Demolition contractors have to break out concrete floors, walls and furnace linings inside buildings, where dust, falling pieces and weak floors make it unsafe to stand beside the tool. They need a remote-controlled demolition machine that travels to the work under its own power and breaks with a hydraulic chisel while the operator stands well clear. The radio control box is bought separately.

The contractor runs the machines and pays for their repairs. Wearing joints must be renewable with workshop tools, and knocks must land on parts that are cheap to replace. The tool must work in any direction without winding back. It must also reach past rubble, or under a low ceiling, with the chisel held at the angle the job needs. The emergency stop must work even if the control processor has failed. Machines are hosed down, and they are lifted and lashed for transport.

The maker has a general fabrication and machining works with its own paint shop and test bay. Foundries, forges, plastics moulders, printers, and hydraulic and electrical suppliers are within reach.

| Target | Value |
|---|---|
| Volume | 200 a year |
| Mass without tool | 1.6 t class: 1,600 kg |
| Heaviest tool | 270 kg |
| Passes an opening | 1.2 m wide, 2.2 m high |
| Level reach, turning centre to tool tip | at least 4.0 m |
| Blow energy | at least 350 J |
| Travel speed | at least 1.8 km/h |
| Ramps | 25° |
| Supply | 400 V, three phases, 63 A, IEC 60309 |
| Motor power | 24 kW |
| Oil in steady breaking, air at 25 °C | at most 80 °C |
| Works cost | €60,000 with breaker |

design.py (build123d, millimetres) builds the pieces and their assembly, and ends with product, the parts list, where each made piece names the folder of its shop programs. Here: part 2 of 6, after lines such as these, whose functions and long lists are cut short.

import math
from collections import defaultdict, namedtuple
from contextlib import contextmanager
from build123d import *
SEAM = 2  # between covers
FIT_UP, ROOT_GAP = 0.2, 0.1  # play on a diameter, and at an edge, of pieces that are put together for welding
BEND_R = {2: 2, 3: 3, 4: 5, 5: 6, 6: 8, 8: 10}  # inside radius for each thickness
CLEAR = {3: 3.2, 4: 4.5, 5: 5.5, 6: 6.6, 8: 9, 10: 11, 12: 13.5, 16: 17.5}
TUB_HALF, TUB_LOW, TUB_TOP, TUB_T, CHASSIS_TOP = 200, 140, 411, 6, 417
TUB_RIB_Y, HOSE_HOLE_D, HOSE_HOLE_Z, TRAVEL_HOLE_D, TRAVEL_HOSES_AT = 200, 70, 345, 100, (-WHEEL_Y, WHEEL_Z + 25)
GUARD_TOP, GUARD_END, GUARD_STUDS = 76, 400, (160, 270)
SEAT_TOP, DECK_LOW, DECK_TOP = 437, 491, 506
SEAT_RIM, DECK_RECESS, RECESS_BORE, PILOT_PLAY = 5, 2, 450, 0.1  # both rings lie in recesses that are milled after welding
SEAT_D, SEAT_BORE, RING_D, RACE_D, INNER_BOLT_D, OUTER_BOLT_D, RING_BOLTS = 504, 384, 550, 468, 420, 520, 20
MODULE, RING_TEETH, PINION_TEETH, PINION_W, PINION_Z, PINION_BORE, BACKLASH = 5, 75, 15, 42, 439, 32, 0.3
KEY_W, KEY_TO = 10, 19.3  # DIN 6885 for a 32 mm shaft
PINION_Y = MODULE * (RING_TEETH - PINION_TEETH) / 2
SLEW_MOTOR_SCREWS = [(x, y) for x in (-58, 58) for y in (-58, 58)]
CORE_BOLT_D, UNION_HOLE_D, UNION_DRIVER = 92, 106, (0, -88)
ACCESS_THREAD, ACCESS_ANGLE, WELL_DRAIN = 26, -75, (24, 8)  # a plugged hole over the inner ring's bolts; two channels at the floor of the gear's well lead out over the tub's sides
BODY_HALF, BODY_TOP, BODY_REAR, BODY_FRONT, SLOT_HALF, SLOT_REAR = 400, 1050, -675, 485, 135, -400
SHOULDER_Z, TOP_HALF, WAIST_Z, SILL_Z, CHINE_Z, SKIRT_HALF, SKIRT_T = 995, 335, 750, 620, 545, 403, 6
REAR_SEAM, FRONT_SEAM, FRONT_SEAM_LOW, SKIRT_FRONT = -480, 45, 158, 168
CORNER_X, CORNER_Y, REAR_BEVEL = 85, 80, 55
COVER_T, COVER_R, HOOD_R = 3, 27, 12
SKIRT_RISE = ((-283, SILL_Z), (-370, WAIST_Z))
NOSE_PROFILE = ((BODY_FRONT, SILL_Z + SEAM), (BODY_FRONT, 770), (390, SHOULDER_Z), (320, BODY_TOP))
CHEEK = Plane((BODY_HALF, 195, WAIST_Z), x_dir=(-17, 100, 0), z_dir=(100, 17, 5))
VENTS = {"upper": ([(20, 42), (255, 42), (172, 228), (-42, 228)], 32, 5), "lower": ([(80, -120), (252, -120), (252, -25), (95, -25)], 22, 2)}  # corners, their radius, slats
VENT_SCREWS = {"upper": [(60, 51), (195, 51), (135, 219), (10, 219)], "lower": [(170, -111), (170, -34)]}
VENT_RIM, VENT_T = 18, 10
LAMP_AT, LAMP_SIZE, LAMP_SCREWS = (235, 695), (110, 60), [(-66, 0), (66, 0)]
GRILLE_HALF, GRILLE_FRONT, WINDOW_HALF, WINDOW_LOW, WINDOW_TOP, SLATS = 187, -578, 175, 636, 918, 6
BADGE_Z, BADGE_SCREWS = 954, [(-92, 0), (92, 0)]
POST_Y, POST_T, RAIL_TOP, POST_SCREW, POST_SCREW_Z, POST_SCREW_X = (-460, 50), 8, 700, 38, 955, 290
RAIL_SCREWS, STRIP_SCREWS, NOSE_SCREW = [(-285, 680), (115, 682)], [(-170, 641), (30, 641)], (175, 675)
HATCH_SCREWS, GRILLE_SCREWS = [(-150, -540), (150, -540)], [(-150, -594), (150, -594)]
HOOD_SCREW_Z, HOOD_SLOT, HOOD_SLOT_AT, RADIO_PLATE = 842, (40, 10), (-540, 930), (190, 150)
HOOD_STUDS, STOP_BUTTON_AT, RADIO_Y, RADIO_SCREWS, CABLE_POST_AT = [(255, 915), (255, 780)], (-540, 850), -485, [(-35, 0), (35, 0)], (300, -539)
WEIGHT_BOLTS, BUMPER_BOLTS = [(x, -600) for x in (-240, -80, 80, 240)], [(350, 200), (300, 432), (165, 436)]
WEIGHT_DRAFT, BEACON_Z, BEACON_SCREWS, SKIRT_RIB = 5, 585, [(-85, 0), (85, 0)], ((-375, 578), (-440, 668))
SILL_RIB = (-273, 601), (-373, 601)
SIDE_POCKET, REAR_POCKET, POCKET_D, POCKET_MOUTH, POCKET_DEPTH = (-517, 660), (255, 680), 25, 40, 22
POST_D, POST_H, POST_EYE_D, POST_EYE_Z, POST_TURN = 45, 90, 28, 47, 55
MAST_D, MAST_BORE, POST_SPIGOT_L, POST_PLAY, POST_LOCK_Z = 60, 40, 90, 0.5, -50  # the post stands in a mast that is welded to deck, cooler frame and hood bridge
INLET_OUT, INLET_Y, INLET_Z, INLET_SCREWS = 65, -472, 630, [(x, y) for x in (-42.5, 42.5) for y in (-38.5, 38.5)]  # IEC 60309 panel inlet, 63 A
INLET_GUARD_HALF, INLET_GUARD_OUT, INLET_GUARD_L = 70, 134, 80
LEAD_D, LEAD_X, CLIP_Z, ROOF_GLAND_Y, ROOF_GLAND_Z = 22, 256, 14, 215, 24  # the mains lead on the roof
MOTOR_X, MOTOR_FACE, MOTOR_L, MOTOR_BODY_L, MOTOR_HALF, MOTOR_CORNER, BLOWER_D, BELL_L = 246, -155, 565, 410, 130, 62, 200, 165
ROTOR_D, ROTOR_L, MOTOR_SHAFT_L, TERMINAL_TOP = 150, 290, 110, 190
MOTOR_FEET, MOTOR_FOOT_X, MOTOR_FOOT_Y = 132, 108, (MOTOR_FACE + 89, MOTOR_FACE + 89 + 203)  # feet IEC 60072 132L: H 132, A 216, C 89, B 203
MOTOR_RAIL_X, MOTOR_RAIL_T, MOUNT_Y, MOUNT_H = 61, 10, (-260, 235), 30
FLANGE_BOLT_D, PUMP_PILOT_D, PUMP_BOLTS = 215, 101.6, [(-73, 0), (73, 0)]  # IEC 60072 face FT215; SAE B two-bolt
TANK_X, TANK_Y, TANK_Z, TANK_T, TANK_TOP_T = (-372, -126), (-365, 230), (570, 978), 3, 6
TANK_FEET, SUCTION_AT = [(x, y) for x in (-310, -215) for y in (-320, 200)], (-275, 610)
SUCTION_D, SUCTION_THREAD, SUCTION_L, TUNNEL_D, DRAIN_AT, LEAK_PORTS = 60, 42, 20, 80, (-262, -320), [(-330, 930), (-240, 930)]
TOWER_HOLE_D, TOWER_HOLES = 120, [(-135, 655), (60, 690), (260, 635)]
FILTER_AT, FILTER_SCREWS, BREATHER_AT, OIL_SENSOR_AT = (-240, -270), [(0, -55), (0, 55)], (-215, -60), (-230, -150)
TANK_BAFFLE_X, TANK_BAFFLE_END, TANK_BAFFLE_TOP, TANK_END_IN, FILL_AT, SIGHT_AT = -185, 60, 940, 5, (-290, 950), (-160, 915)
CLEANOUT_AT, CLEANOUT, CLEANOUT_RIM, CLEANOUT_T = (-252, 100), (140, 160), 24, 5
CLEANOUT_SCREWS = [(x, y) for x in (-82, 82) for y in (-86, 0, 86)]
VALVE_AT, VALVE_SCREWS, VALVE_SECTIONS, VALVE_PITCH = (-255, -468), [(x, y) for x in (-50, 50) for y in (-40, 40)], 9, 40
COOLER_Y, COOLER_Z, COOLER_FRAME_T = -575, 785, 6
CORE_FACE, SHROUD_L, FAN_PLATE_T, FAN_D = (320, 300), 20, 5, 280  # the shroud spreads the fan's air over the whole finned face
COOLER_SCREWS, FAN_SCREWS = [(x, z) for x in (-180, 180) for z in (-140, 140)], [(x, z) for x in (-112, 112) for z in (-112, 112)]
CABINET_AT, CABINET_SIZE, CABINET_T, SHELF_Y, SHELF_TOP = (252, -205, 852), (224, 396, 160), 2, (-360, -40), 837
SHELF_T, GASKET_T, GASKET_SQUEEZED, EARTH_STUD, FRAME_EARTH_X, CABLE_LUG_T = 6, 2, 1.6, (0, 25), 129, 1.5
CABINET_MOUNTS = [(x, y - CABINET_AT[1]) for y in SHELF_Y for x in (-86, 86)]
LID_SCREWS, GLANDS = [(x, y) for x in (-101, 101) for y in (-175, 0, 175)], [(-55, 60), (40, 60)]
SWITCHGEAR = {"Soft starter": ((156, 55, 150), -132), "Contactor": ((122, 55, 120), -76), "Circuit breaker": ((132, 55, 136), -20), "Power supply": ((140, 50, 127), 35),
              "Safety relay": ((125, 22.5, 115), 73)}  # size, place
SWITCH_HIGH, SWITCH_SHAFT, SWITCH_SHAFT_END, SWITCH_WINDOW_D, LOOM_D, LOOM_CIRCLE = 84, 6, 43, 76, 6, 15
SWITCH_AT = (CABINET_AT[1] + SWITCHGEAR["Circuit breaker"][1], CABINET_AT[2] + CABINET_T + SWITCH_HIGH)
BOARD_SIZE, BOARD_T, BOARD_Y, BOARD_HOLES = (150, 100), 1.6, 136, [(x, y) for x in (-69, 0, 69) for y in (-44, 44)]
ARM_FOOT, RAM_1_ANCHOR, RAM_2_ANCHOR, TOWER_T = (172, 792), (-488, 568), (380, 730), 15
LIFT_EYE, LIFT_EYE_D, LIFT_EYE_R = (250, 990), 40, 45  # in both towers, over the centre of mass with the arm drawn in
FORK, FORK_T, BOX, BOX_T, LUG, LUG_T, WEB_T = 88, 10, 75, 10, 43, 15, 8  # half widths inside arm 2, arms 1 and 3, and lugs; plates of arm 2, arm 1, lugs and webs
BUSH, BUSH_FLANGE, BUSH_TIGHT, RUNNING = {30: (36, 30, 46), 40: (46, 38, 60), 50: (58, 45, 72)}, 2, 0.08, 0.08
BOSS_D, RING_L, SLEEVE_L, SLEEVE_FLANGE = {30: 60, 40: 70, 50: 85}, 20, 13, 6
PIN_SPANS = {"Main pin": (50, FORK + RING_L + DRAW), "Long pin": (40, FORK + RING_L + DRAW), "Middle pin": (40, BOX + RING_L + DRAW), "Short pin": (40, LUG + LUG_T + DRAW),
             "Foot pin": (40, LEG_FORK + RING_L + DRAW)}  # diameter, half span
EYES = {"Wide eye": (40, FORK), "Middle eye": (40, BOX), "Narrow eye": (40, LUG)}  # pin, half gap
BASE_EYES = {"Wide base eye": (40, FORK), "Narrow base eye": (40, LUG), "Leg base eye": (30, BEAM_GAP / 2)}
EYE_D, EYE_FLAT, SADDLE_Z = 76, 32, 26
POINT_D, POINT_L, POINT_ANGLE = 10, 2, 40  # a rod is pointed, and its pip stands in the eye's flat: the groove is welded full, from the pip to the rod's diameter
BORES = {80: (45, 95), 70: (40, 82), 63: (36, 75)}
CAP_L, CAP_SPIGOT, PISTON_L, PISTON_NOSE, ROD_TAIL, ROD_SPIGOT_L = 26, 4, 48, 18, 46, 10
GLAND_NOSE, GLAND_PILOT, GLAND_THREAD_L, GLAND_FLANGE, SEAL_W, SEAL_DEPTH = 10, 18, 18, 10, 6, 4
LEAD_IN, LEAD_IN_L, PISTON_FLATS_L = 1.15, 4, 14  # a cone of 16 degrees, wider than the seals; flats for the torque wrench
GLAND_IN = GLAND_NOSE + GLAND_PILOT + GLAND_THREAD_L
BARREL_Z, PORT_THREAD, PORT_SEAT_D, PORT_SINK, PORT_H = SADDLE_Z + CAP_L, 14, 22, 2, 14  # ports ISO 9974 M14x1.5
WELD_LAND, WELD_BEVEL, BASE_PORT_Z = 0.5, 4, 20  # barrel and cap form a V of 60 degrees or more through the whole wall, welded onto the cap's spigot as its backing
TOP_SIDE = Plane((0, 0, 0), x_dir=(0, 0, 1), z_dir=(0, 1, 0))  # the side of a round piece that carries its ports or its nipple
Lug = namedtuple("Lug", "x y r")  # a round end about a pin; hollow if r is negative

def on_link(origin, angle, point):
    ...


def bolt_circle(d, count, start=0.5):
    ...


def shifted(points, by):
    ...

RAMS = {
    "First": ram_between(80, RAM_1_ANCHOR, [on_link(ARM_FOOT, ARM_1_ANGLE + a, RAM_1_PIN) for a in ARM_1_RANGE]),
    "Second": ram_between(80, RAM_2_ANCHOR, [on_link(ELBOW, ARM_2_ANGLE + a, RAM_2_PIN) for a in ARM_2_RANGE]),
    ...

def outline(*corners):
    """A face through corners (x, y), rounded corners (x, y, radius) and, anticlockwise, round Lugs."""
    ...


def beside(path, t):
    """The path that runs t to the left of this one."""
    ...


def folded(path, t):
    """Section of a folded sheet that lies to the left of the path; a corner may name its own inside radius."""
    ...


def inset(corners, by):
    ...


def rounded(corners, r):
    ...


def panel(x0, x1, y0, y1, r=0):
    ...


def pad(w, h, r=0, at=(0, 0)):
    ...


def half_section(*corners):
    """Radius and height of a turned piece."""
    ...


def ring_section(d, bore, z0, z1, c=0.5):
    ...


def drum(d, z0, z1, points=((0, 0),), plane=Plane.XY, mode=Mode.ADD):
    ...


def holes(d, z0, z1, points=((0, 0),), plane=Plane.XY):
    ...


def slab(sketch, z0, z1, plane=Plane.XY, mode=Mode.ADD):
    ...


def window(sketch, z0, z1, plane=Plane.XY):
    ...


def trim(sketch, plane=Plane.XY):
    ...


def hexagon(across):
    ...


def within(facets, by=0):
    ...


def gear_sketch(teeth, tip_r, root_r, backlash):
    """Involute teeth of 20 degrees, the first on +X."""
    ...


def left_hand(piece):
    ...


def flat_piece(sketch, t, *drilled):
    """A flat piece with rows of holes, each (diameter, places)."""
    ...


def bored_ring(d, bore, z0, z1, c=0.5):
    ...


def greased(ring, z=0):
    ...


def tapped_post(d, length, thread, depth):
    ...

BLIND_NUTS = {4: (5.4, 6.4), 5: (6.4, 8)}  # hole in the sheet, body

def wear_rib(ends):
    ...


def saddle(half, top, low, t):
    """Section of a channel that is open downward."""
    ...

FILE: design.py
def make_slew_pinion():
    pitch_r = MODULE * PINION_TEETH / 2
    with BuildPart() as pinion:
        extrude(gear_sketch(PINION_TEETH, pitch_r + MODULE, pitch_r - 1.25 * MODULE, BACKLASH), PINION_W)
        fillet([e for e in pinion.edges().filter_by(Axis.Z) if math.hypot(e.center().X, e.center().Y) < pitch_r - MODULE], 0.47 * MODULE)
        holes(PINION_BORE, 0, PINION_W)
        window(panel(0, KEY_TO, -KEY_W / 2, KEY_W / 2), 0, PINION_W)
    return pinion.part


def make_pinion_washer():
    return flat_piece(Face(Wire.make_circle(25)), 5, (CLEAR[12], [(0, 0)]))


def make_slew_motor():
    with BuildPart() as motor:
        extrude(pad(146, 146, 14), 18)
        drum(99.6, -16, 0)
        drum(126, 18, 105)  # brake
        slab(pad(104, 104, 22), 105, 195)
        holes(40.1, -16, 60)
        holes(CLEAR[12], 0, 18, SLEW_MOTOR_SCREWS)
    return motor.part


def make_slew_motor_shaft():
    with BuildPart() as shaft:
        drum(PINION_BORE - 0.02, 1, PINION_W)
        slab(panel(0, KEY_TO - 0.3, 0.02 - KEY_W / 2, KEY_W / 2 - 0.02), 4, PINION_W - 3)
        drum(40, PINION_W, DECK_TOP - PINION_Z + 59.9)
        holes(12, 1, 29)
    return shaft.part


def make_union_core():
    with BuildPart() as core:
        drum(60, -55, 150)
        drum(112, 0, 14)
        drum(70, 140, 150)
        holes(8, 0, 14, bolt_circle(CORE_BOLT_D, 4))
    return core.part


def make_union_housing():
    face, y = DECK_LOW - CHASSIS_TOP - 3, UNION_DRIVER[1]
    with BuildPart() as housing:  # it rides on its core alone; a screw's head under the deck turns it by the fork
        revolve(ring_section(100, 0, 24, 178, 3), Axis.Z)
        slab(panel(-22, 22, y - 20, 0, 4), face - 14, face)
        window(panel(-9.3, 9.3, y - 20, y + 14), face - 14, face)
        holes(60.1, 24, 150.1)
        holes(70.1, 139.9, 150.1)
    return housing.part


# ---------------------------------------------------------------- Upper frame

MOUNTS, ACCESS_AT = [(MOTOR_X + s * MOTOR_RAIL_X, y) for s in (-1, 1) for y in MOUNT_Y], on_link((0, 0), ACCESS_ANGLE, (INNER_BOLT_D / 2, 0))
DECK_WINDOWS = [(-60, 60, -520, -310), (140, 335, -480, -295), (-60, 60, 310, 420)]  # chips fall out, and cooling air comes in
UNDERCUT = CHINE_Z - DECK_TOP
INSIDE = BODY_HALF - COVER_T
CEILING = BODY_TOP - COVER_T
WEIGHT_SIDE = Plane((SKIRT_HALF, 0, CHINE_Z), x_dir=(0, 1, 0), z_dir=(WAIST_Z - CHINE_Z, 0, WEIGHT_DRAFT))
WEIGHT_REAR = Plane((0, BODY_REAR - COVER_T, CHINE_Z), x_dir=(1, 0, 0), z_dir=(0, CHINE_Z - WAIST_Z, WEIGHT_DRAFT))
POCKETS = [(face.from_local_coords((u, z - CHINE_Z)), face.z_dir) for face, (u, z) in ((WEIGHT_SIDE, SIDE_POCKET), (WEIGHT_REAR, REAR_POCKET))]
POCKET_SEATS = [Plane((s * at.X, at.Y, at.Z), z_dir=(s * way.X, way.Y, way.Z)) for at, way in POCKETS for s in (-1, 1)]
INLET = Plane((SKIRT_HALF + INLET_OUT, INLET_Y, INLET_Z), x_dir=(0, 0, 1), z_dir=(0, 1, 0))  # its mouth looks forward, inside the tail's swing and the tracks' width
POST = Pos(*CABLE_POST_AT, CEILING)
POST_EYE = POST * Pos(0, 0, POST_EYE_Z) * Rot(0, 0, POST_TURN)


def both_sides(points):
    return [*points, *[(-p[0], *p[1:]) for p in points[::-1]]]


def deck_blank():
    t = DECK_TOP - DECK_LOW
    with BuildPart() as deck:
        extrude(outline(*both_sides([(295, -638, 20), (368, -570, 20), (368, 225, 100), (328, 452, 30), (135, 452, 10), (112, 475, 10)])), t)
        holes(UNION_HOLE_D, 0, t)
        for corners in DECK_WINDOWS:
            window(panel(*corners, 30), 0, t)
        holes(100, 0, t, [(0, PINION_Y)])
        holes(50, 0, t, [DRAIN_AT])  # to the drain plug
        holes(ACCESS_THREAD, 0, t, [ACCESS_AT])  # to each bolt of the inner ring as it passes, and to flush and grease the gear
        holes(20, 0, t, [CABLE_POST_AT])  # drains the mast
        holes(CLEAR[12], 0, t, bolt_circle(OUTER_BOLT_D, RING_BOLTS) + WEIGHT_BOLTS)
        holes(12, 0, t, [*shifted(SLEW_MOTOR_SCREWS, (0, PINION_Y)), UNION_DRIVER])
        holes(CLEAR[10], 0, t, MOUNTS + TANK_FEET + shifted(VALVE_SCREWS, VALVE_AT) + both_sides(BUMPER_BOLTS))
    return deck.part


def make_deck():
    with BuildPart() as deck:
        add(deck_blank())
        revolve(Plane.XZ * panel(RECESS_BORE / 2, (RING_D + PILOT_PLAY) / 2, 0, DECK_RECESS), Axis.Z, mode=Mode.SUBTRACT)
    return deck.part


def make_deck_plug():
    with BuildPart() as plug:  # DIN 908
        revolve(ring_section(31, 0, 0, 4), Axis.Z)
        drum(ACCESS_THREAD, -16, 0)
        window(hexagon(12), -4, 4)
    return plug.part


def make_tower():
    shape = outline((-542, DECK_TOP), (465, DECK_TOP), Lug(*RAM_2_ANCHOR, 58), (305, 820, 40), Lug(*LIFT_EYE, LIFT_EYE_R), (175, 879, 40), Lug(*RAM_1_ANCHOR, 54))
    return flat_piece(shape, TOWER_T, (BOSS_D[50] + FIT_UP, [ARM_FOOT]), (BOSS_D[40] + FIT_UP, [RAM_1_ANCHOR, RAM_2_ANCHOR]), (HOSE_HOLE_D, [SUCTION_AT]), (TOWER_HOLE_D, TOWER_HOLES), (LIFT_EYE_D, [LIFT_EYE]))


def make_skirt_right():
    with BuildPart() as skirt:
        slab(folded([(SKIRT_HALF - UNDERCUT, DECK_TOP), (SKIRT_HALF, CHINE_Z), (SKIRT_HALF, WAIST_Z)], SKIRT_T), -SKIRT_FRONT, -REAR_SEAM, Plane.XZ)
        window(outline((BODY_FRONT, SILL_Z), *SKIRT_RISE, (BODY_FRONT, WAIST_Z)), 0, SKIRT_HALF, Plane.YZ)
    return skirt.part


def make_skirt_left():
    return left_hand(make_skirt_right())


def make_skirt_rib():
    return wear_rib(SKIRT_RIB)


def make_sill_rib():
    return wear_rib(SILL_RIB)


def make_inlet_guard():
    with BuildPart() as guard:
        slab(saddle(INLET_GUARD_HALF, INLET_GUARD_OUT - INLET_OUT, -INLET_OUT, SKIRT_T), -SKIRT_T, INLET_GUARD_L - SKIRT_T)
    return guard.part


def make_inlet_plate():
    half, top, r = INLET_GUARD_HALF - SKIRT_T - ROOT_GAP, INLET_GUARD_OUT - INLET_OUT - SKIRT_T - ROOT_GAP, BEND_R[SKIRT_T]
    return flat_piece(outline(*both_sides([(half, -INLET_OUT), (half, top, r)])), SKIRT_T, (46, [(0, 0)]), (CLEAR[6], INLET_SCREWS))


def make_cover_rail():
    return flat_piece(outline((REAR_SEAM, 595), (150, 595), (150, 630), (195, 630), (195, RAIL_TOP), (REAR_SEAM, RAIL_TOP)), POST_T, (8, [*RAIL_SCREWS, *STRIP_SCREWS, NOSE_SCREW]))


def make_cover_post():
    path = beside([(BODY_HALF, RAIL_TOP), (BODY_HALF, SHOULDER_Z), (TOP_HALF, BODY_TOP), (250, BODY_TOP)], COVER_T)[0]
    r = COVER_R - COVER_T - POST_T + 1
    with BuildPart() as post:
        slab(folded([path[0], (*path[1], r), (*path[2], r), path[3]], POST_T), -52, 52, Plane.XZ)
        trim(outline(*both_sides([(20, RAIL_TOP), *shifted([(20, -22), (52, -12), (52, 12), (20, 22)], (0, HOOD_SCREW_Z)), (20, 900), (52, 935), (52, BODY_TOP)])), Plane.YZ)
        holes(8, INSIDE - POST_T, INSIDE, both_sides([(POST_SCREW, POST_SCREW_Z), (POST_SCREW, HOOD_SCREW_Z)]), Plane.YZ)
        holes(8, CEILING - POST_T, CEILING, [(POST_SCREW_X, -POST_SCREW), (POST_SCREW_X, POST_SCREW)])
    return post.part


def make_hood_bridge():
    return flat_piece(outline(*both_sides([(235, -610), (328, -575, 10), (328, POST_Y[0] - 52)])), POST_T, (8, HATCH_SCREWS + GRILLE_SCREWS), (MAST_BORE + 1, [CABLE_POST_AT]))


def make_cooler_frame():
    with BuildPart() as frame:
        extrude(outline(*both_sides([(200, DECK_TOP), (200, 745, 20), (275, 765, 10), (320, 885, 10), (320, 955, 10)])), COOLER_FRAME_T)
        window(pad(*CORE_FACE, 6, (0, COOLER_Z)), 0, COOLER_FRAME_T)
        window(pad(280, 70, 20, (0, 570)), 0, COOLER_FRAME_T)
        holes(CLEAR[8], 0, COOLER_FRAME_T, shifted(COOLER_SCREWS, (0, COOLER_Z)))
        holes(6, 0, COOLER_FRAME_T, shifted(FAN_SCREWS, (0, COOLER_Z)))
    return frame.part

def make_fan_shroud():
    w, h = (size / 2 + COVER_T for size in CORE_FACE)
    with BuildPart() as half:
        extrude(folded([(ROOT_GAP, -h), (w, -h), (w, h), (ROOT_GAP, h)], COVER_T), SHROUD_L)
    return half.part


def make_fan_plate():
    return flat_piece(pad(*[size + 16 for size in CORE_FACE], 10), FAN_PLATE_T, (FAN_D, [(0, 0)]), (6, FAN_SCREWS))


def make_hood_stud():
    return tapped_post(20, COOLER_Y - BODY_REAR - COVER_T, 8, 14)


def counterweight_casting():
    def plan(z, by, front, r=14):
        rear = BODY_REAR - COVER_T
        path = beside([(0, rear), (SKIRT_HALF - CORNER_X, rear), (SKIRT_HALF, rear + CORNER_Y), (SKIRT_HALF, front)], by)[0]
        return Pos(0, 0, z) * outline(*both_sides([(*path[1], r), (*path[2], r), (*path[3], 4)]))

    front = REAR_SEAM - SEAM
    with BuildPart() as room:
        loft([plan(CHINE_Z + 4, 42, 0, 25), plan(WAIST_Z + 1, 34, 0, 25)])
        fillet(room.edges().group_by(Axis.Z)[0], 3.5)
    with BuildPart() as weight:
        loft([plan(DECK_TOP, UNDERCUT, front - 1), plan(CHINE_Z, 0, front), plan(WAIST_Z, WEIGHT_DRAFT, front - WEIGHT_DRAFT)], ruled=True)
        add(room.part, mode=Mode.SUBTRACT)
        loft([Pos(0, 0, z) * panel(-336 - draft, 336 + draft, -580 - draft, 0, 30) for z, draft in ((DECK_TOP, 2), (CHINE_Z, 0), (CHINE_Z + 5, 0.3))], ruled=True, mode=Mode.SUBTRACT)
        window(outline(*both_sides([(GRILLE_HALF + 1, SILL_Z, 3), (GRILLE_HALF + 5, WAIST_Z + 1)])), 600, 700, Plane.XZ)
    return weight.part


def make_counterweight():
    r, mouth = POCKET_D / 2, POCKET_MOUTH / 2
    pocket = half_section((0, -POCKET_DEPTH), (r, -POCKET_DEPTH), (r, r - mouth), (mouth + 1, 1), (0, 1))
    with BuildPart() as weight:
        add(counterweight_casting())
        holes(12, DECK_TOP, DECK_TOP + 28, WEIGHT_BOLTS)
        for seat in POCKET_SEATS:
            revolve(seat.location * pocket, Axis(seat.origin, seat.z_dir), mode=Mode.SUBTRACT)
        holes(6, -16, 1, shifted(BEACON_SCREWS, (0, BEACON_Z - CHINE_Z)), WEIGHT_REAR)
        holes(14, -45, 1, [(0, BEACON_Z - CHINE_Z)], WEIGHT_REAR)
    return weight.part


def bumper_casting():
    def plan(z, outer, inner, end):
        path = [(SKIRT_HALF, SKIRT_FRONT + SEAM + end), (SKIRT_HALF, 236), (360, BODY_FRONT + COVER_T), (SLOT_HALF + end, BODY_FRONT + COVER_T)]
        out, back = beside(path, outer)[0], beside(path, inner)[0]
        return Pos(0, 0, z) * outline(*[(*p, r) for p, r in zip(out + back[::-1], (3, 60, 30, 3, 3, 15, 60, 3))])

    with BuildPart() as bumper:
        loft([plan(DECK_TOP, UNDERCUT, 66, 1), plan(CHINE_Z, 0, 67, 0), plan(CHINE_Z + 25, 0.7, 24, 0.7), plan(SILL_Z, 2, 18, 2)], ruled=True)
    return bumper.part


def make_bumper_right():
    with BuildPart() as bumper:
        add(bumper_casting())
        holes(10, DECK_TOP, DECK_TOP + 20, BUMPER_BOLTS)
    return bumper.part


def make_bumper_left():
    return left_hand(make_bumper_right())


# ---------------------------------------------------------------- Covers

def across(a, b):
    """The facet that runs across the machine through two points of its side view."""
    return Plane((0, *a), z_dir=(0, b[1] - a[1], a[0] - b[0]))


FLANK = [Plane((BODY_HALF, 0, 0), z_dir=(1, 0, 0)), Plane((BODY_HALF, 0, SHOULDER_Z), z_dir=(BODY_TOP - SHOULDER_Z, 0, BODY_HALF - TOP_HALF)), Plane((0, 0, BODY_TOP)),
         Plane((0, 0, 0), z_dir=(-1, 0, 0)), Plane((0, 0, DECK_LOW), z_dir=(0, 0, -1))]
REAR_PROFILE = ((BODY_REAR + REAR_BEVEL, BODY_TOP), (BODY_REAR, SHOULDER_Z), (BODY_REAR, SILL_Z + SEAM))
FRONT = Plane((0, BODY_FRONT, 0), x_dir=(-1, 0, 0), z_dir=(0, 1, 0))


def nose_form(wall):
    facets = [*FLANK, CHEEK, *map(across, NOSE_PROFILE, NOSE_PROFILE[1:]), Plane((0, -100, 0), z_dir=(0, -1, 0))]
    return within(facets, COVER_R).offset_3d([], COVER_R - wall, kind=Kind.ARC)


def hood_form(wall):
    corner = (BODY_HALF, BODY_REAR + CORNER_Y, SHOULDER_Z - 15)
    facets = [*FLANK, *map(across, REAR_PROFILE, REAR_PROFILE[1:]), Plane(corner, z_dir=(CORNER_Y, -CORNER_X, 0)), Plane(corner, z_dir=(CORNER_Y, -CORNER_X, 85)), Plane((0, -300, 0), z_dir=(0, 1, 0))]
    return within(facets, HOOD_R).offset_3d([], HOOD_R - wall, kind=Kind.ARC)


def nose_shell():
    y = POST_Y[1] + POST_SCREW
    with BuildPart() as nose:
        add(nose_form(0))
        add(nose_form(COVER_T), mode=Mode.SUBTRACT)
        slab(outline((FRONT_SEAM_LOW + SEAM, SILL_Z + SEAM), (600, SILL_Z + SEAM), (600, 1100), (FRONT_SEAM + SEAM, 1100), (FRONT_SEAM + SEAM, SHOULDER_Z - 15)), SLOT_HALF, 500, Plane.YZ, Mode.INTERSECT)
        for which, (corners, r, _) in VENTS.items():
            window(rounded(inset(corners, VENT_RIM), r - VENT_RIM + 2), -COVER_T, 0, CHEEK)
            holes(BLIND_NUTS[5][0], -COVER_T, 0, VENT_SCREWS[which], CHEEK)
        window(pad(LAMP_SIZE[0] + 2, LAMP_SIZE[1] + 2, 8, (-LAMP_AT[0], LAMP_AT[1])), -COVER_T, 0, FRONT)
        holes(BLIND_NUTS[5][0], -COVER_T, 0, shifted(LAMP_SCREWS, (-LAMP_AT[0], LAMP_AT[1])), FRONT)
        holes(CLEAR[8], INSIDE, BODY_HALF, [(y, POST_SCREW_Z), NOSE_SCREW], Plane.YZ)
        holes(CLEAR[8], CEILING, BODY_TOP, [(POST_SCREW_X, y)])
    return nose.part


def make_nose_right():
    with BuildPart() as nose:
        add(nose_shell())
        holes(32.5, CEILING, BODY_TOP, [(LEAD_X, ROOF_GLAND_Y)])
    return nose.part


def make_nose_left():
    return left_hand(nose_shell())


def make_nose_wall():
    first, *bends, last = beside([*NOSE_PROFILE, (FRONT_SEAM + SEAM, BODY_TOP)], COVER_T + ROOT_GAP)[0]
    return flat_piece(outline(first, *[(*p, COVER_R - COVER_T) for p in bends], last, (last[0], 1022), (310, 990, 40), (310, first[1])), COVER_T)


def vent(which):
    corners, r, slats = VENTS[which]
    low, high = corners[0][1] + VENT_RIM, corners[2][1] - VENT_RIM
    with BuildPart() as grille:
        extrude(rounded(corners, r), VENT_T)
        chamfer(grille.edges().group_by(Axis.Z)[-1], 3)
        window(rounded(inset(corners, VENT_RIM), r - VENT_RIM + 2), 0, VENT_T)
        with BuildPart():
            for k in range(slats):
                y = low + (high - low) * (k + 1) / (slats + 1)
                slab(outline((y + 2, 0), (y + 9, 0), (y - 2, VENT_T - 1), (y - 9, VENT_T - 1)), -100, 300, Plane.YZ)
            trim(rounded(inset(corners, VENT_RIM - 4), r - VENT_RIM + 4))
        holes(CLEAR[5], 0, VENT_T, VENT_SCREWS[which])
    return grille.part


def make_upper_vent_right():
    return vent("upper")


def make_upper_vent_left():
    return left_hand(vent("upper"))


def make_lower_vent_right():
    return vent("lower")


def make_lower_vent_left():
    return left_hand(vent("lower"))


COVER_SCREW_Y = (POST_Y[0] + POST_SCREW, POST_Y[1] - POST_SCREW)
STRIP = [(-262, SILL_Z), (125, SILL_Z), (100, 662), (-250, 662)]


def side_cover():
    low, r = SILL_Z + SEAM, COVER_R - COVER_T
    crease = [(BODY_HALF, WAIST_Z + 18), (BODY_HALF + 4, WAIST_Z + 36), (BODY_HALF, WAIST_Z + 54)]
    with BuildPart() as cover:
        slab(folded([(BODY_HALF, low), *crease, (BODY_HALF, SHOULDER_Z, r), (TOP_HALF, BODY_TOP, r), (SLOT_HALF, BODY_TOP), (SLOT_HALF, 1022)], COVER_T), -FRONT_SEAM_LOW, -REAR_SEAM, Plane.XZ)
        trim(outline((REAR_SEAM, 1100), (REAR_SEAM, WAIST_Z + SEAM), *shifted(SKIRT_RISE[::-1], (1, SEAM)), (FRONT_SEAM_LOW, low), (FRONT_SEAM, SHOULDER_Z - 15), (FRONT_SEAM, 1100)), Plane.YZ)
        window(outline(*STRIP[:2], *[(*p, 10) for p in STRIP[2:]]), INSIDE, BODY_HALF, Plane.YZ)
        holes(CLEAR[8], INSIDE, BODY_HALF, RAIL_SCREWS + [(y, POST_SCREW_Z) for y in COVER_SCREW_Y], Plane.YZ)
        holes(CLEAR[8], CEILING, BODY_TOP, [(POST_SCREW_X, y) for y in COVER_SCREW_Y])
    return cover.part


def make_side_cover_right():
    with BuildPart() as cover:
        add(side_cover())
        holes(SWITCH_WINDOW_D, INSIDE, BODY_HALF, [SWITCH_AT], Plane.YZ)  # to the main switch
    return cover.part


def make_side_cover_left():
    return left_hand(side_cover())


def make_rubbing_strip():
    return flat_piece(rounded(inset(STRIP, 5), 6), COVER_T, (CLEAR[8], STRIP_SCREWS))


def hood_corner():
    y = POST_Y[0] - POST_SCREW
    with BuildPart() as hood:
        add(hood_form(0))
        add(hood_form(COVER_T), mode=Mode.SUBTRACT)
        slab(panel(-800, REAR_SEAM - SEAM, WAIST_Z + SEAM, 1100), GRILLE_HALF + SEAM, 500, Plane.YZ, Mode.INTERSECT)
        holes(CLEAR[8], INSIDE, BODY_HALF, [(y, POST_SCREW_Z), (y, HOOD_SCREW_Z)], Plane.YZ)
        window(pad(*HOOD_SLOT, 4, HOOD_SLOT_AT), INSIDE, BODY_HALF, Plane.YZ)
        holes(CLEAR[8], CEILING, BODY_TOP, [(POST_SCREW_X, y)])
        holes(CLEAR[8], -BODY_REAR - COVER_T, -BODY_REAR, HOOD_STUDS, Plane.XZ)
    return hood.part


def make_hood_right():
    with BuildPart() as hood:
        add(hood_corner())
        holes(22.5, INSIDE, BODY_HALF, [STOP_BUTTON_AT], Plane.YZ)  # IEC 60947-5-1 button
        holes(POST_D + 2 * SEAM, CEILING, BODY_TOP, [CABLE_POST_AT])
    return hood.part


def make_hood_left():
    return left_hand(hood_corner())


def make_grille_panel():
    with BuildPart() as grille:
        slab(folded([(GRILLE_FRONT, BODY_TOP), *[(*p, HOOD_R - COVER_T) for p in REAR_PROFILE[:2]], REAR_PROFILE[2]], COVER_T), -GRILLE_HALF, GRILLE_HALF, Plane.YZ)
        window(panel(-WINDOW_HALF, WINDOW_HALF, WINDOW_LOW, WINDOW_TOP, 6), 600, 700, Plane.XZ)
        holes(BLIND_NUTS[5][0], 600, 700, shifted(BADGE_SCREWS, (0, BADGE_Z)), Plane.XZ)
        holes(CLEAR[8], CEILING, BODY_TOP, GRILLE_SCREWS)
    return grille.part


def make_grille_cheek():
    return flat_piece(panel(0, 34, WINDOW_LOW - 6, WINDOW_TOP + 6), COVER_T)


def make_grille_slat():
    with BuildPart() as slat:
        slab(folded([(32, 18), (0, 4), (0, -14)], COVER_T), ROOT_GAP - WINDOW_HALF, WINDOW_HALF - ROOT_GAP, Plane.YZ)
    return slat.part


def make_type_plate():
    return flat_piece(pad(212, 52, 8), COVER_T, (CLEAR[5], BADGE_SCREWS))


def make_hatch():
    with BuildPart() as hatch:
        slab(folded([(SLOT_REAR, 1022), (SLOT_REAR, BODY_TOP), (GRILLE_FRONT + SEAM, BODY_TOP)], COVER_T), -GRILLE_HALF, GRILLE_HALF, Plane.YZ)
        trim(outline(*both_sides([(GRILLE_HALF, GRILLE_FRONT), (GRILLE_HALF, REAR_SEAM - SEAM), (SLOT_HALF - SEAM, REAR_SEAM - SEAM), (SLOT_HALF - SEAM, 0)])))
        holes(CLEAR[8], CEILING, BODY_TOP, HATCH_SCREWS)
        holes(CLEAR[5], CEILING, BODY_TOP, shifted(RADIO_SCREWS, (0, RADIO_Y)))
        holes(20, CEILING, BODY_TOP, [(0, RADIO_Y)])
    return hatch.part


def make_radio_plate():
    return flat_piece(pad(*RADIO_PLATE, 25), COVER_T, (CLEAR[5], RADIO_SCREWS), (20, [(0, 0)]))


def make_cable_mast():
    length = CEILING - POST_T - DECK_TOP
    with BuildPart() as mast:
        drum(MAST_D, 0, length)
        holes(MAST_BORE, 0, length)
        holes(CLEAR[10], -MAST_D, 0, [(0, CEILING + POST_LOCK_Z - DECK_TOP)], Plane.YZ)
    return mast.part


def cable_post_blank():
    r, spigot = POST_D / 2, (MAST_BORE - POST_PLAY) / 2
    with BuildPart() as post:
        revolve(half_section((0, -POST_SPIGOT_L), (spigot - 2, -POST_SPIGOT_L), (spigot, 2 - POST_SPIGOT_L), (spigot, 0), (r, 0), (r, POST_H - 2), (r - 2, POST_H), (0, POST_H)), Axis.Z)
        holes(12, POST_H - 22, POST_H)
    return post.part


def make_cable_post():
    with BuildPart() as post:
        add(cable_post_blank())
        holes(POST_EYE_D, -POST_D, POST_D, [(0, POST_EYE_Z)], Plane(Rot(0, 0, POST_TURN) * Plane.XZ.location))
        holes(10, -POST_D, 4, [(0, POST_LOCK_Z)], Plane.YZ)
    return post.part


def make_strain_eye():
    with BuildPart() as eye_bolt:  # the trailing cable's stocking hooks in here, so that its connector takes no pull
        drum(30, 0, 6)
        drum(46, -5, 5, [(0, 24)], Plane.XZ)
        holes(26, -5, 5, [(0, 24)], Plane.XZ)
        drum(12, -16, 0)
    return eye_bolt.part


def make_lead_clip():
    loop = (LEAD_X - POST_SCREW_X, CLIP_Z)
    with BuildPart() as clip:
        extrude(panel(loop[0], 11, -10, 10), 2)
        drum(2 * CLIP_Z - 0.4, -10, 10, [loop], Plane.XZ)
        holes(LEAD_D + 0.4, -10, 10, [loop], Plane.XZ)
        holes(CLEAR[8], 0, 2)
    return clip.part


def make_roof_gland():
    with BuildPart() as elbow:
        revolve(half_section((0, -12), (16, -12), (16, 0), (21, 0), (21, ROOF_GLAND_Z + 21, 12), (0, ROOF_GLAND_Z + 21)), Axis.Z)
        drum(35, 0, 50, [(0, ROOF_GLAND_Z)], Plane.XZ)
        holes(LEAD_D + 0.5, 25, 50, [(0, ROOF_GLAND_Z)], Plane.XZ)
        holes(LEAD_D + 0.5, -12, 5)
    return elbow.part


# ---------------------------------------------------------------- Power unit

def make_motor():
    a, b, core = MOTOR_HALF, MOTOR_HALF - MOTOR_CORNER, (MOTOR_BODY_L - ROTOR_L) / 2
    with BuildPart() as motor:
        drum(250, -16, 0)
        slab(rounded(both_sides([(b, -a), (a, -b), (a, b), (b, a)]), 10), -MOTOR_BODY_L, -16)
        extrude([Pos(0, 0, -60) * Rot(0, 0, turn) * pad(16, 8, 0, (136, y)) for turn in range(45, 360, 90) for y in range(-28, 29, 14)], 44, mode=Mode.SUBTRACT)  # the ducts' outlets
        revolve(half_section((0, -MOTOR_L), (BLOWER_D / 2, -MOTOR_L, 20), (BLOWER_D / 2, -MOTOR_BODY_L - 50), (a - 2, -MOTOR_BODY_L), (0, -MOTOR_BODY_L)), Axis.Z)  # blower
        slab(panel(-60, 60, 100, TERMINAL_TOP, 8), -350, -240)  # terminal box
        for x in (-MOTOR_FOOT_X, MOTOR_FOOT_X):
            for y in MOTOR_FOOT_Y:
                slab(panel(x - 20, x + 20, -MOTOR_FEET, -60), MOTOR_FACE - y - 20, MOTOR_FACE - y + 20)
            holes(12, MOTOR_FEET - 22, MOTOR_FEET, [(x, MOTOR_FACE - y) for y in MOTOR_FOOT_Y], Plane.XZ)
        drum(180, 0, 4)
        holes(45.1, -MOTOR_BODY_L, 4)
        holes(ROTOR_D + 1, -core - ROTOR_L - 0.2, 0.2 - core)
        holes(12, -22, 0, bolt_circle(FLANGE_BOLT_D, 4))
    return motor.part


def make_motor_rotor():
    core = (MOTOR_BODY_L - ROTOR_L) / 2
    with BuildPart() as rotor:
        drum(45, 0.1 - MOTOR_BODY_L, 0)
        drum(ROTOR_D, -core - ROTOR_L, -core)
        drum(42.02, 0, MOTOR_SHAFT_L)  # IEC 60072 shaft 42 k6 x 110
        slab(panel(-6, 6, 0, 24), 15, MOTOR_SHAFT_L - 5)
    return rotor.part


def make_coupling():
    start, end = BELL_L - 130, BELL_L - 12
    with BuildPart() as coupling:
        revolve(ring_section(92, 0, start, end, 2), Axis.Z)
        holes(42, start, MOTOR_SHAFT_L + 2)
        window(panel(-6, 6, 0, 24.3), start, MOTOR_SHAFT_L + 2)
        holes(22.25, end - 36, end)
        window(panel(-3.2, 3.2, 0, 14.2), end - 36, end)
    return coupling.part


def make_bell_housing():
    with BuildPart() as bell:
        revolve(half_section((90.05, 0), (125, 0), (125, 14), (92, 14), (90, BELL_L), (PUMP_PILOT_D / 2, BELL_L), (PUMP_PILOT_D / 2, BELL_L - 22), (82, BELL_L - 22), (84, 5), (90.05, 5)), Axis.Z)
        holes(CLEAR[12], 0, 14, bolt_circle(FLANGE_BOLT_D, 4))
        holes(12, BELL_L - 22, BELL_L, PUMP_BOLTS)
    return bell.part


def make_pump():
    with BuildPart() as pump:
        extrude(outline(Lug(*PUMP_BOLTS[0], 15), Lug(0, -1, 60), Lug(*PUMP_BOLTS[1], 15), Lug(0, 1, 60)), 12)
        drum(PUMP_PILOT_D - 0.05, -9, 0)
        slab(pad(116, 132, 30), 12, 180)
        slab(panel(-25, 25, 60, 104, 5), 70, 165)  # load-sensing regulator
        drum(28, 30, 70, [(0, 86)])  # power regulator: it cuts the flow back to 54 l/min at 23 MPa
        holes(22.3, -9, 100)
        holes(CLEAR[12], 0, 12, PUMP_BOLTS)
    return pump.part


def make_pump_shaft():
    with BuildPart() as shaft:
        drum(22.2, -48, 99.9)
        slab(panel(-3.2, 3.2, 0, 14), -45, -16)
    return shaft.part


def rubber_mount(d, high, thread, stud):
    with BuildPart() as mount:
        revolve(half_section((0, 0), (d / 2, 0), (d / 2, 3), (d * 0.42, high / 2), (d / 2, high - 3), (d / 2, high), (0, high)), Axis.Z)
        drum(thread, -stud, 0)
        holes(thread, high - thread - 2, high)
    return mount.part


def make_motor_mount():
    return rubber_mount(50, MOUNT_H, 10, MOTOR_RAIL_T)


def make_motor_rail():
    out, (rear, front), (first, last) = MOTOR_FOOT_X - MOTOR_RAIL_X, MOUNT_Y, MOTOR_FOOT_Y
    shape = rounded([(-25, rear - 25), (25, rear - 25), (out + 20, first - 20), (out + 20, last + 20), (25, last + 20), (25, front + 25), (-25, front + 25)], 10)
    return flat_piece(shape, MOTOR_RAIL_T, (10, [(0, y) for y in MOUNT_Y]), (CLEAR[12], [(out, y) for y in MOTOR_FOOT_Y]))


def make_tank_shell():
    (x0, x1), (z0, z1) = TANK_X, TANK_Z
    with BuildPart() as shell:
        slab(folded([(x0, z0), (x1, z0), (x1, z1)], TANK_T), -TANK_Y[1], -TANK_Y[0], Plane.XZ)
        for d, points in ((SUCTION_D + FIT_UP, [SUCTION_AT]), (TUNNEL_D + FIT_UP, [ARM_FOOT]), (12, [*LEAK_PORTS, FILL_AT, SIGHT_AT])):
            holes(d, x1 - TANK_T, x1, points, Plane.YZ)
        holes(12, z0, z0 + TANK_T, [DRAIN_AT])
    return shell.part


def make_tank_wall():
    return flat_piece(panel(*TANK_Y, TANK_Z[0] + TANK_T, TANK_Z[1]), TANK_T, (TUNNEL_D + FIT_UP, [ARM_FOOT]))


def make_tank_tunnel():
    """The arm's foot pin is drawn out through it."""
    return flat_piece(Face(Wire.make_circle(TUNNEL_D / 2)), TANK_X[1] - TANK_X[0], (TUNNEL_D - 2 * TANK_T, [(0, 0)]))


def make_tank_end():
    by = TANK_T + ROOT_GAP
    x0, x1, low = TANK_X[0] + by, TANK_X[1] - by, TANK_Z[0] + by
    return flat_piece(outline((x0, low), (x1, low, BEND_R[TANK_T]), (x1, TANK_Z[1]), (x0, TANK_Z[1])), TANK_T)


def make_tank_top():
    with BuildPart() as top:
        extrude(panel(*TANK_X, *TANK_Y, 4), TANK_TOP_T)
        window(pad(*CLEANOUT, 20, CLEANOUT_AT), 0, TANK_TOP_T)
        holes(82, 0, TANK_TOP_T, [FILTER_AT])
        holes(22, 0, TANK_TOP_T, [BREATHER_AT, OIL_SENSOR_AT])
        holes(6, 0, TANK_TOP_T, shifted(FILTER_SCREWS, FILTER_AT) + shifted(CLEANOUT_SCREWS, CLEANOUT_AT))
    return top.part


def cleanout_cover(t):
    return flat_piece(pad(*[size + 2 * CLEANOUT_RIM for size in CLEANOUT], 14), t, (CLEAR[6], CLEANOUT_SCREWS))


def make_tank_cover():
    return cleanout_cover(CLEANOUT_T)


def make_tank_gasket():
    with BuildPart() as gasket:
        add(cleanout_cover(GASKET_T))
        window(pad(*CLEANOUT, 20), 0, GASKET_T)
    return gasket.part


def make_tank_baffle():
    """The returning oil runs the tank's length and back before it reaches the suction."""
    return flat_piece(panel(TANK_Y[0] + TANK_END_IN + TANK_T, TANK_BAFFLE_END, TANK_Z[0] + TANK_T, TANK_BAFFLE_TOP), TANK_T)


def make_fill_coupling():
    with BuildPart() as coupling:
        extrude(hexagon(19), 8)
        revolve(ring_section(16, 0, 6, 24, 1.5), Axis.Z)
        drum(PORT_THREAD, -12, 0)
    return coupling.part


def make_sight_glass():
    with BuildPart() as glass:
        extrude(hexagon(19), 8)
        drum(PORT_THREAD, -12, 0)
        holes(12, 6, 8)
    return glass.part


def make_tank_foot():
    return tapped_post(30, TANK_Z[0] - DECK_TOP, 10, 20)


def make_suction_stub():
    return flat_piece(Face(Wire.make_circle(SUCTION_D / 2)), SUCTION_L, (SUCTION_THREAD, [(0, 0)]))


def make_suction_tail():
    with BuildPart() as tail:
        extrude(hexagon(50), 10)
        drum(SUCTION_THREAD, -16, 0)
        revolve(ring_section(38, 0, 5, 45, 1.5), Axis.Z)
        holes(33, -16, 45)
    return tail.part


def make_drain_plug():
    with BuildPart() as plug:
        extrude(hexagon(19), 7)
        drum(PORT_THREAD, -12, 0)
    return plug.part


def make_return_filter():
    with BuildPart() as unit:
        extrude(outline(Lug(*FILTER_SCREWS[0], 10), Lug(1, 0, 46), Lug(*FILTER_SCREWS[1], 10), Lug(-1, 0, 46)), 10)
        revolve(ring_section(80, 0, -240, 52, 5), Axis.Z)
        holes(CLEAR[6], 0, 10, FILTER_SCREWS)
    return unit.part


def make_breather():
    with BuildPart() as cap:
        revolve(half_section((0, -8), (11, -8), (11, 0), (18, 0), (18, 12), (32, 12), (32, 50, 8), (0, 50)), Axis.Z)
    return cap.part


def make_oil_sensor():
    with BuildPart() as sensor:
        extrude(hexagon(30), 12)
        drum(20, 12, 36)
        drum(22, -8, 0)
        drum(14, -250, -8)
    return sensor.part


def make_valve_block():
    top = 50 + VALVE_SECTIONS * VALVE_PITCH
    with BuildPart() as block:
        extrude(pad(130, 110, 6), 50)
        slab(pad(84, 84), 50, top)
        for k in range(VALVE_SECTIONS):
            z = 50 + (k + 0.5) * VALVE_PITCH
            slab(pad(110, 90, 4), z - 19, z + 19)
            drum(32, -78, 78, [(-15, z)], Plane.XZ)  # solenoids
            drum(24, 55, 72, [(-20, z), (20, z)], Plane.YZ)  # work ports
        slab(pad(110, 90, 4), top, top + 25)
        holes(10, 0, 20, VALVE_SCREWS)
        holes(PORT_THREAD, top + 10, top + 25)
    return block.part


def make_pressure_sensor():
    with BuildPart() as sensor:
        extrude(hexagon(22), 10)
        drum(20, 10, 45)
        drum(PORT_THREAD, -11, 0)
    return sensor.part


def make_oil_cooler():
    with BuildPart() as cooler:
        extrude(pad(380, 316, 6), 58)
        extrude([Pos(0, y, 54) * pad(CORE_FACE[0], 9) for y in range(-140, 141, 20)], 4, mode=Mode.SUBTRACT)
        holes(8, 0, 18, COOLER_SCREWS)
    return cooler.part


def make_fan():
    with BuildPart() as fan:
        extrude(pad(250, 250, 12), 6)
        drum(292, 0, 36)
        holes(FAN_D, 0, 36)
        extrude([Pos(0, 0, 28) * Rot(0, 0, a) * pad(286, 14) for a in range(0, 180, 30)], 6)
        drum(100, 4, 44)
        holes(CLEAR[6], 0, 6, FAN_SCREWS)
    return fan.part


# ---------------------------------------------------------------- Electrics

def cabinet_shelf(x1, outer_low, inner_low):
    x0 = FORK + TOWER_T
    with BuildPart() as bracket:
        slab(folded([(x1, outer_low), (x1, SHELF_TOP), (x0, SHELF_TOP), (x0, inner_low)], SHELF_T), -20, 20, Plane.XZ)
        holes(6, SHELF_TOP - SHELF_T, SHELF_TOP, [(FRAME_EARTH_X, 0), *[(CABINET_AT[0] + x, 0) for x, _ in CABINET_MOUNTS[:2]]])
    return bracket.part


def make_cabinet_bracket():
    return cabinet_shelf(INSIDE - POST_T, 655, 655)


def make_cabinet_bridge():
    """It stands on the cover rail, and leaves the motor 13 mm to sway either way."""
    return cabinet_shelf(INSIDE - POST_T + SHELF_T, RAIL_TOP, 755)


def make_cabinet_mount():
    return rubber_mount(25, CABINET_AT[2] - SHELF_TOP, 6, 6)


def switchgear_screws(name):
    return both_sides([(SWITCHGEAR[name][0][0] / 2 - 6, 0)])


def make_cabinet():
    w, length, h = CABINET_SIZE
    with BuildPart() as box:
        slab(folded([(20 - w / 2, h), (-w / 2, h), (-w / 2, 0), (w / 2, 0), (w / 2, h), (w / 2 - 20, h)], CABINET_T), -length / 2, length / 2, Plane.XZ)
        holes(CLEAR[6], 0, CABINET_T, CABINET_MOUNTS)
        holes(BLIND_NUTS[4][0], 0, CABINET_T, [p for name, (_, y) in SWITCHGEAR.items() for p in shifted(switchgear_screws(name), (0, y))])
        holes(4.2, 0, CABINET_T, shifted(BOARD_HOLES, (0, BOARD_Y)))
        holes(22.5, 0, w / 2, [(SWITCH_AT[0] - CABINET_AT[1], SWITCH_AT[1] - CABINET_AT[2])], Plane.YZ)
        holes(BLIND_NUTS[4][0], h - CABINET_T, h, LID_SCREWS)
    return box.part


def make_cabinet_end():
    (w, _, h), by = CABINET_SIZE, CABINET_T + ROOT_GAP
    right = [(w / 2 - by, by, 2), (w / 2 - by, h - by, 2), (w / 2 - 21, h - by), (w / 2 - 21, h)]
    return flat_piece(outline(*both_sides(right)), 3, (32.5, GLANDS), (CLEAR[6], [EARTH_STUD]))


def make_lid_gasket():
    w, length, _ = CABINET_SIZE
    with BuildPart() as gasket:
        extrude(pad(w - 4, length, 4), GASKET_T)
        window(pad(w - 40, length - 30, 6), 0, GASKET_T)
        holes(CLEAR[4], 0, GASKET_T, LID_SCREWS)
    return gasket.part


def make_cabinet_lid():
    return flat_piece(pad(*CABINET_SIZE[:2], 4), CABINET_T, (CLEAR[4], LID_SCREWS))


def switchgear(name):
    w, d, h = SWITCHGEAR[name][0]
    with BuildPart() as unit:
        extrude(pad(w, d, 2), 4)
        slab(pad(w - 26, d, 2), 4, h * 0.7)
        slab(pad(w - 64, d, 2), h * 0.7, h)
        holes(CLEAR[4], 0, 4, switchgear_screws(name))
    return unit.part


def make_soft_starter():
    return switchgear("Soft starter")


def make_contactor():
    return switchgear("Contactor")


def make_circuit_breaker():
    with BuildPart() as unit:
        add(switchgear("Circuit breaker"))
        window(pad(SWITCH_SHAFT + 0.4, SWITCH_SHAFT + 0.4, 0, (0, SWITCH_HIGH)), SWITCH_SHAFT_END - 2, 70, Plane.YZ)
    return unit.part


def make_main_switch_handle():
    with BuildPart() as handle:
        revolve(ring_section(60, 0, 0, 12, 2), Axis.Z)
        slab(pad(14, 54, 5), 12, 32)
        drum(22, -11, 0)
        slab(pad(SWITCH_SHAFT, SWITCH_SHAFT), SWITCH_SHAFT_END - CABINET_SIZE[0] / 2, -11)
    return handle.part


def make_safety_relay():
    return switchgear("Safety relay")


def make_cable_lug():
    return flat_piece(outline(Lug(0, 0, 6), Lug(0, 16, 3)), CABLE_LUG_T, (6.4, [(0, 0)]))


def make_power_supply():
    return switchgear("Power supply")

def make_controller_board():
    return flat_piece(pad(*BOARD_SIZE), BOARD_T, (CLEAR[3], BOARD_HOLES))


def make_standoff():
    return flat_piece(Face(Wire.make_circle(2.1)), 8, (3, [(0, 0)]))


def cable_gland(d, points):
    with BuildPart() as gland:
        extrude(hexagon(36), 8)
        revolve(ring_section(35, 0, 6, 28, 2), Axis.Z)
        drum(32, -12, 0)
        holes(d, -12, 28, points)
    return gland.part


def make_cable_gland():
    return cable_gland(LEAD_D + 0.5, [(0, 0)])


def make_loom_gland():
    return cable_gland(LOOM_D + 0.1, bolt_circle(LOOM_CIRCLE, 6))


def make_gland_nut():
    return flat_piece(hexagon(38), 6, (32, [(0, 0)]))


def make_work_lamp():
    w, h = LAMP_SIZE
    with BuildPart() as lamp:
        extrude(pad(w + 40, h + 16, 12), 5)
        slab(pad(w, h, 8), -45, 0)
        window(pad(w - 6, h - 6, 6), 2, 5)
        holes(CLEAR[5], 0, 5, LAMP_SCREWS)
    return lamp.part


def make_warning_lamp():
    with BuildPart() as lamp:
        extrude(pad(196, 34, 14), 6)
        drum(18, 6, 9, [(x, 0) for x in (-48, -16, 16, 48)])
        holes(CLEAR[6], 0, 6, BEACON_SCREWS)
    return lamp.part


def make_radio_receiver():
    with BuildPart() as radio:
        extrude(pad(120, 100, 22), 8)
        loft([Pos(0, 0, 8) * pad(96, 78, 18), Pos(0, 0, 24) * pad(76, 60, 14)])
        holes(5, 0, 10, RADIO_SCREWS)
    return radio.part


def make_stop_button():
    with BuildPart() as button:
        revolve(half_section((0, -45), (10, -45), (10, -14), (11, -14), (11, 0), (15, 0), (15, 8), (9, 8), (9, 16), (20, 16), (20, 28, 8), (0, 28)), Axis.Z)
    return button.part


def make_button_nut():
    return flat_piece(hexagon(28), 6, (22, [(0, 0)]))


def make_mains_inlet():
    with BuildPart() as inlet:
        extrude(pad(110, 106, 10), 12)
        revolve(half_section((0, -36), (22, -36, 3), (22, 12), (40, 12), (40, 78), (55, 78), (55, 105, 3), (35, 105), (35, 40), (0, 40)), Axis.Z)
        drum(8, 40, 99, bolt_circle(36.5, 5))  # IEC 60309, 63 A
        holes(6, 0, 12, INLET_SCREWS)
    return inlet.part


# ---------------------------------------------------------------- Pivots

def bush(pin):
    d, length, flange = BUSH[pin]
    a, b = (pin + BUSH_TIGHT) / 2, (d + BUSH_TIGHT) / 2  # as turned; pressed in, the bore closes to size
    with BuildPart() as sleeve:
        revolve(half_section((a, -length), (b - 0.5, -length), (b, 1.5 - length), (b, 0), (flange / 2, 0), (flange / 2, BUSH_FLANGE), (a + 1, BUSH_FLANGE), (a, BUSH_FLANGE - 1)), Axis.Z)
    return sleeve.part


def make_small_bush():
    return bush(30)


def make_middle_bush():
    return bush(40)


def make_link_bush():
    return bush(40)


def make_large_bush():
    return bush(50)


def bushed_half(gap):
    return gap - BUSH_FLANGE - 0.5


def expanding_pin(name):
    d, span = PIN_SPANS[name]
    r = (d - RUNNING) / 2
    end = [(r, span - SLEEVE_L - 2), (d / 2 - 1.3, span - SLEEVE_L - 1), (d / 2 - 3.9, span - 1), (0, span - 1)]
    with BuildPart() as pin:  # tapers
        revolve(half_section(*end, *[(x, -z) for x, z in end[::-1]]), Axis.Z)
        for s in (-1, 1):
            holes(12, s * (span - 25), s * span)
    return pin.part


def make_main_pin():
    return expanding_pin("Main pin")


def make_long_pin():
    return expanding_pin("Long pin")


def make_middle_pin():
    return expanding_pin("Middle pin")


def make_short_pin():
    return expanding_pin("Short pin")


def make_foot_pin():
    return expanding_pin("Foot pin")


SLIT_W, SLIT_DEPTH = 3, 11


def taper_sleeve(d):
    r = d / 2
    with BuildPart() as sleeve:
        revolve(half_section((CLEAR[12] / 2, SLEEVE_FLANGE), (r + 7, SLEEVE_FLANGE), (r + 9, SLEEVE_FLANGE - 2), (r + 9, 0), (r - 0.02, 0), (r - 0.02, 0.4 - SLEEVE_L), (r - 0.4, -SLEEVE_L),
                             (r - 1.5, -SLEEVE_L), (r - 4.1, 0), (CLEAR[12] / 2, 0)), Axis.Z)
        window(pad(d + 2, SLIT_W), -SLEEVE_L, SLIT_DEPTH - SLEEVE_L)
    return sleeve.part


def make_large_sleeve():
    return taper_sleeve(50)


def make_small_sleeve():
    return taper_sleeve(40)


def make_large_ring():
    return bored_ring(BOSS_D[50], 50, 0, RING_L, 1)


def make_small_ring():
    return bored_ring(BOSS_D[40], 40, 0, RING_L, 1)


def make_large_boss():
    return greased(bored_ring(BOSS_D[50], BUSH[50][0], -bushed_half(FORK), bushed_half(FORK)))


def make_small_boss():
    return greased(bored_ring(BOSS_D[40], BUSH[40][0], -bushed_half(FORK), bushed_half(FORK)))


def eye_ring(pin, gap):
    return greased(bored_ring(EYE_D, BUSH[pin][0], -bushed_half(gap), bushed_half(gap), 1))


def flatted(ring):
    """The flat that a pointed rod is welded to, and the seat of its pip."""
    with BuildPart() as eye:
        add(ring)
        window(panel(EYE_FLAT, EYE_D, -EYE_D, EYE_D), -FORK, FORK)
        holes(POINT_D, EYE_FLAT - POINT_L, EYE_FLAT, plane=Plane.YZ)
    return eye.part


def point_length(d):
    return round((d - POINT_D) / 2 * math.tan(math.radians(POINT_ANGLE)))


def pointed(d, z):
    """The end of a rod that meets an eye's flat at z; the weld metal that fills it out is left undrawn"""
    pip, tip = (POINT_D - FIT_UP) / 2, z + POINT_L
    return (d / 2, z - point_length(d)), (pip, z), (pip, tip), (0, tip)


def make_wide_eye():
    return flatted(eye_ring(*EYES["Wide eye"]))


def make_middle_eye():
    return flatted(eye_ring(*EYES["Middle eye"]))


def make_narrow_eye():
    return flatted(eye_ring(*EYES["Narrow eye"]))


def make_wide_base_eye():
    return eye_ring(*BASE_EYES["Wide base eye"])


def make_narrow_base_eye():
    return eye_ring(*BASE_EYES["Narrow base eye"])


def make_leg_base_eye():
    return eye_ring(*BASE_EYES["Leg base eye"])


# ---------------------------------------------------------------- Cylinders

def gland_thread(bore):
    return bore + 4


def barrel_length(ram):
    return CAP_SPIGOT + PISTON_L + ram.stroke + GLAND_IN


def port_places(ram):
    return [(BASE_PORT_Z, 0), (barrel_length(ram) - GLAND_IN + 5, 0)]


def seat_places(name):
    return port_places(RAMS[name]) + [(z - BARREL_Z, 0) for z in GUARD_STUDS if name == "Leg"]


def barrel(name):
    ram = RAMS[name]
    r, out, length, thread_r = ram.bore / 2, BORES[ram.bore][1] / 2, barrel_length(ram), gland_thread(ram.bore) / 2
    cone = length - GLAND_THREAD_L - 3
    with BuildPart() as tube:
        revolve(half_section((r, 0), (r + WELD_LAND, 0), (out, WELD_BEVEL), (out, length - 1), (out - 1, length), (thread_r + 0.5, length), (thread_r, length - 0.5), (thread_r, cone), (r + LEAD_IN, cone), (r, cone - LEAD_IN_L)), Axis.Z)
        holes(PORT_SEAT_D, out - PORT_SINK, out, seat_places(name), TOP_SIDE)
        holes(8, 0, out, port_places(ram), TOP_SIDE)
    return tube.part


def plug_spigot(d, bore, z):
    r = (bore - FIT_UP) / 2
    return (d / 2, z), (r, z), (r, z + CAP_SPIGOT - 1), (r - 1, z + CAP_SPIGOT), (0, z + CAP_SPIGOT)


def cap_blank(bore):
    r = BORES[bore][1] / 2
    with BuildPart() as cap:
        revolve(half_section((0, 0), (r - 7, 0), (r - 7, CAP_L - 12), (r, CAP_L - 7), (r, CAP_L - WELD_BEVEL), *plug_spigot(bore + 2 * WELD_LAND, bore, CAP_L)), Axis.Z)
    return cap.part


def end_cap(bore):
    """The base eye lies in its saddle, and is welded all round with a throat of 5."""
    with BuildPart() as cap:
        add(cap_blank(bore))
        holes(EYE_D + FIT_UP, -bore, bore, [(0, -SADDLE_Z)], Plane.YZ)
    return cap.part


def rod_length(ram):
    return ram.shut - BARREL_Z - CAP_SPIGOT - PISTON_L - EYE_FLAT


def tail_grooves(tail):
    """The thread's relief and the O-ring's groove, each from the tail's end toward the shoulder."""
    crest, neck, seat, start = tail.thread / 2, tail.neck_d / 2, (tail.spigot_d - RUNNING) / 2, -ROD_SPIGOT_L - tail.relief_l
    flank = (crest - neck) / math.tan(math.radians(tail.relief_angle))
    relief = [(crest, start), (neck, start + flank, tail.relief_r), (neck, -ROD_SPIGOT_L, tail.relief_r), (seat, -ROD_SPIGOT_L)]
    return relief, groove(seat, tail.spigot_d / 2 - TAIL_RING_DEPTH, TAIL_RING_Z - TAIL_RING_W / 2, TAIL_RING_W, tail.spigot_r)
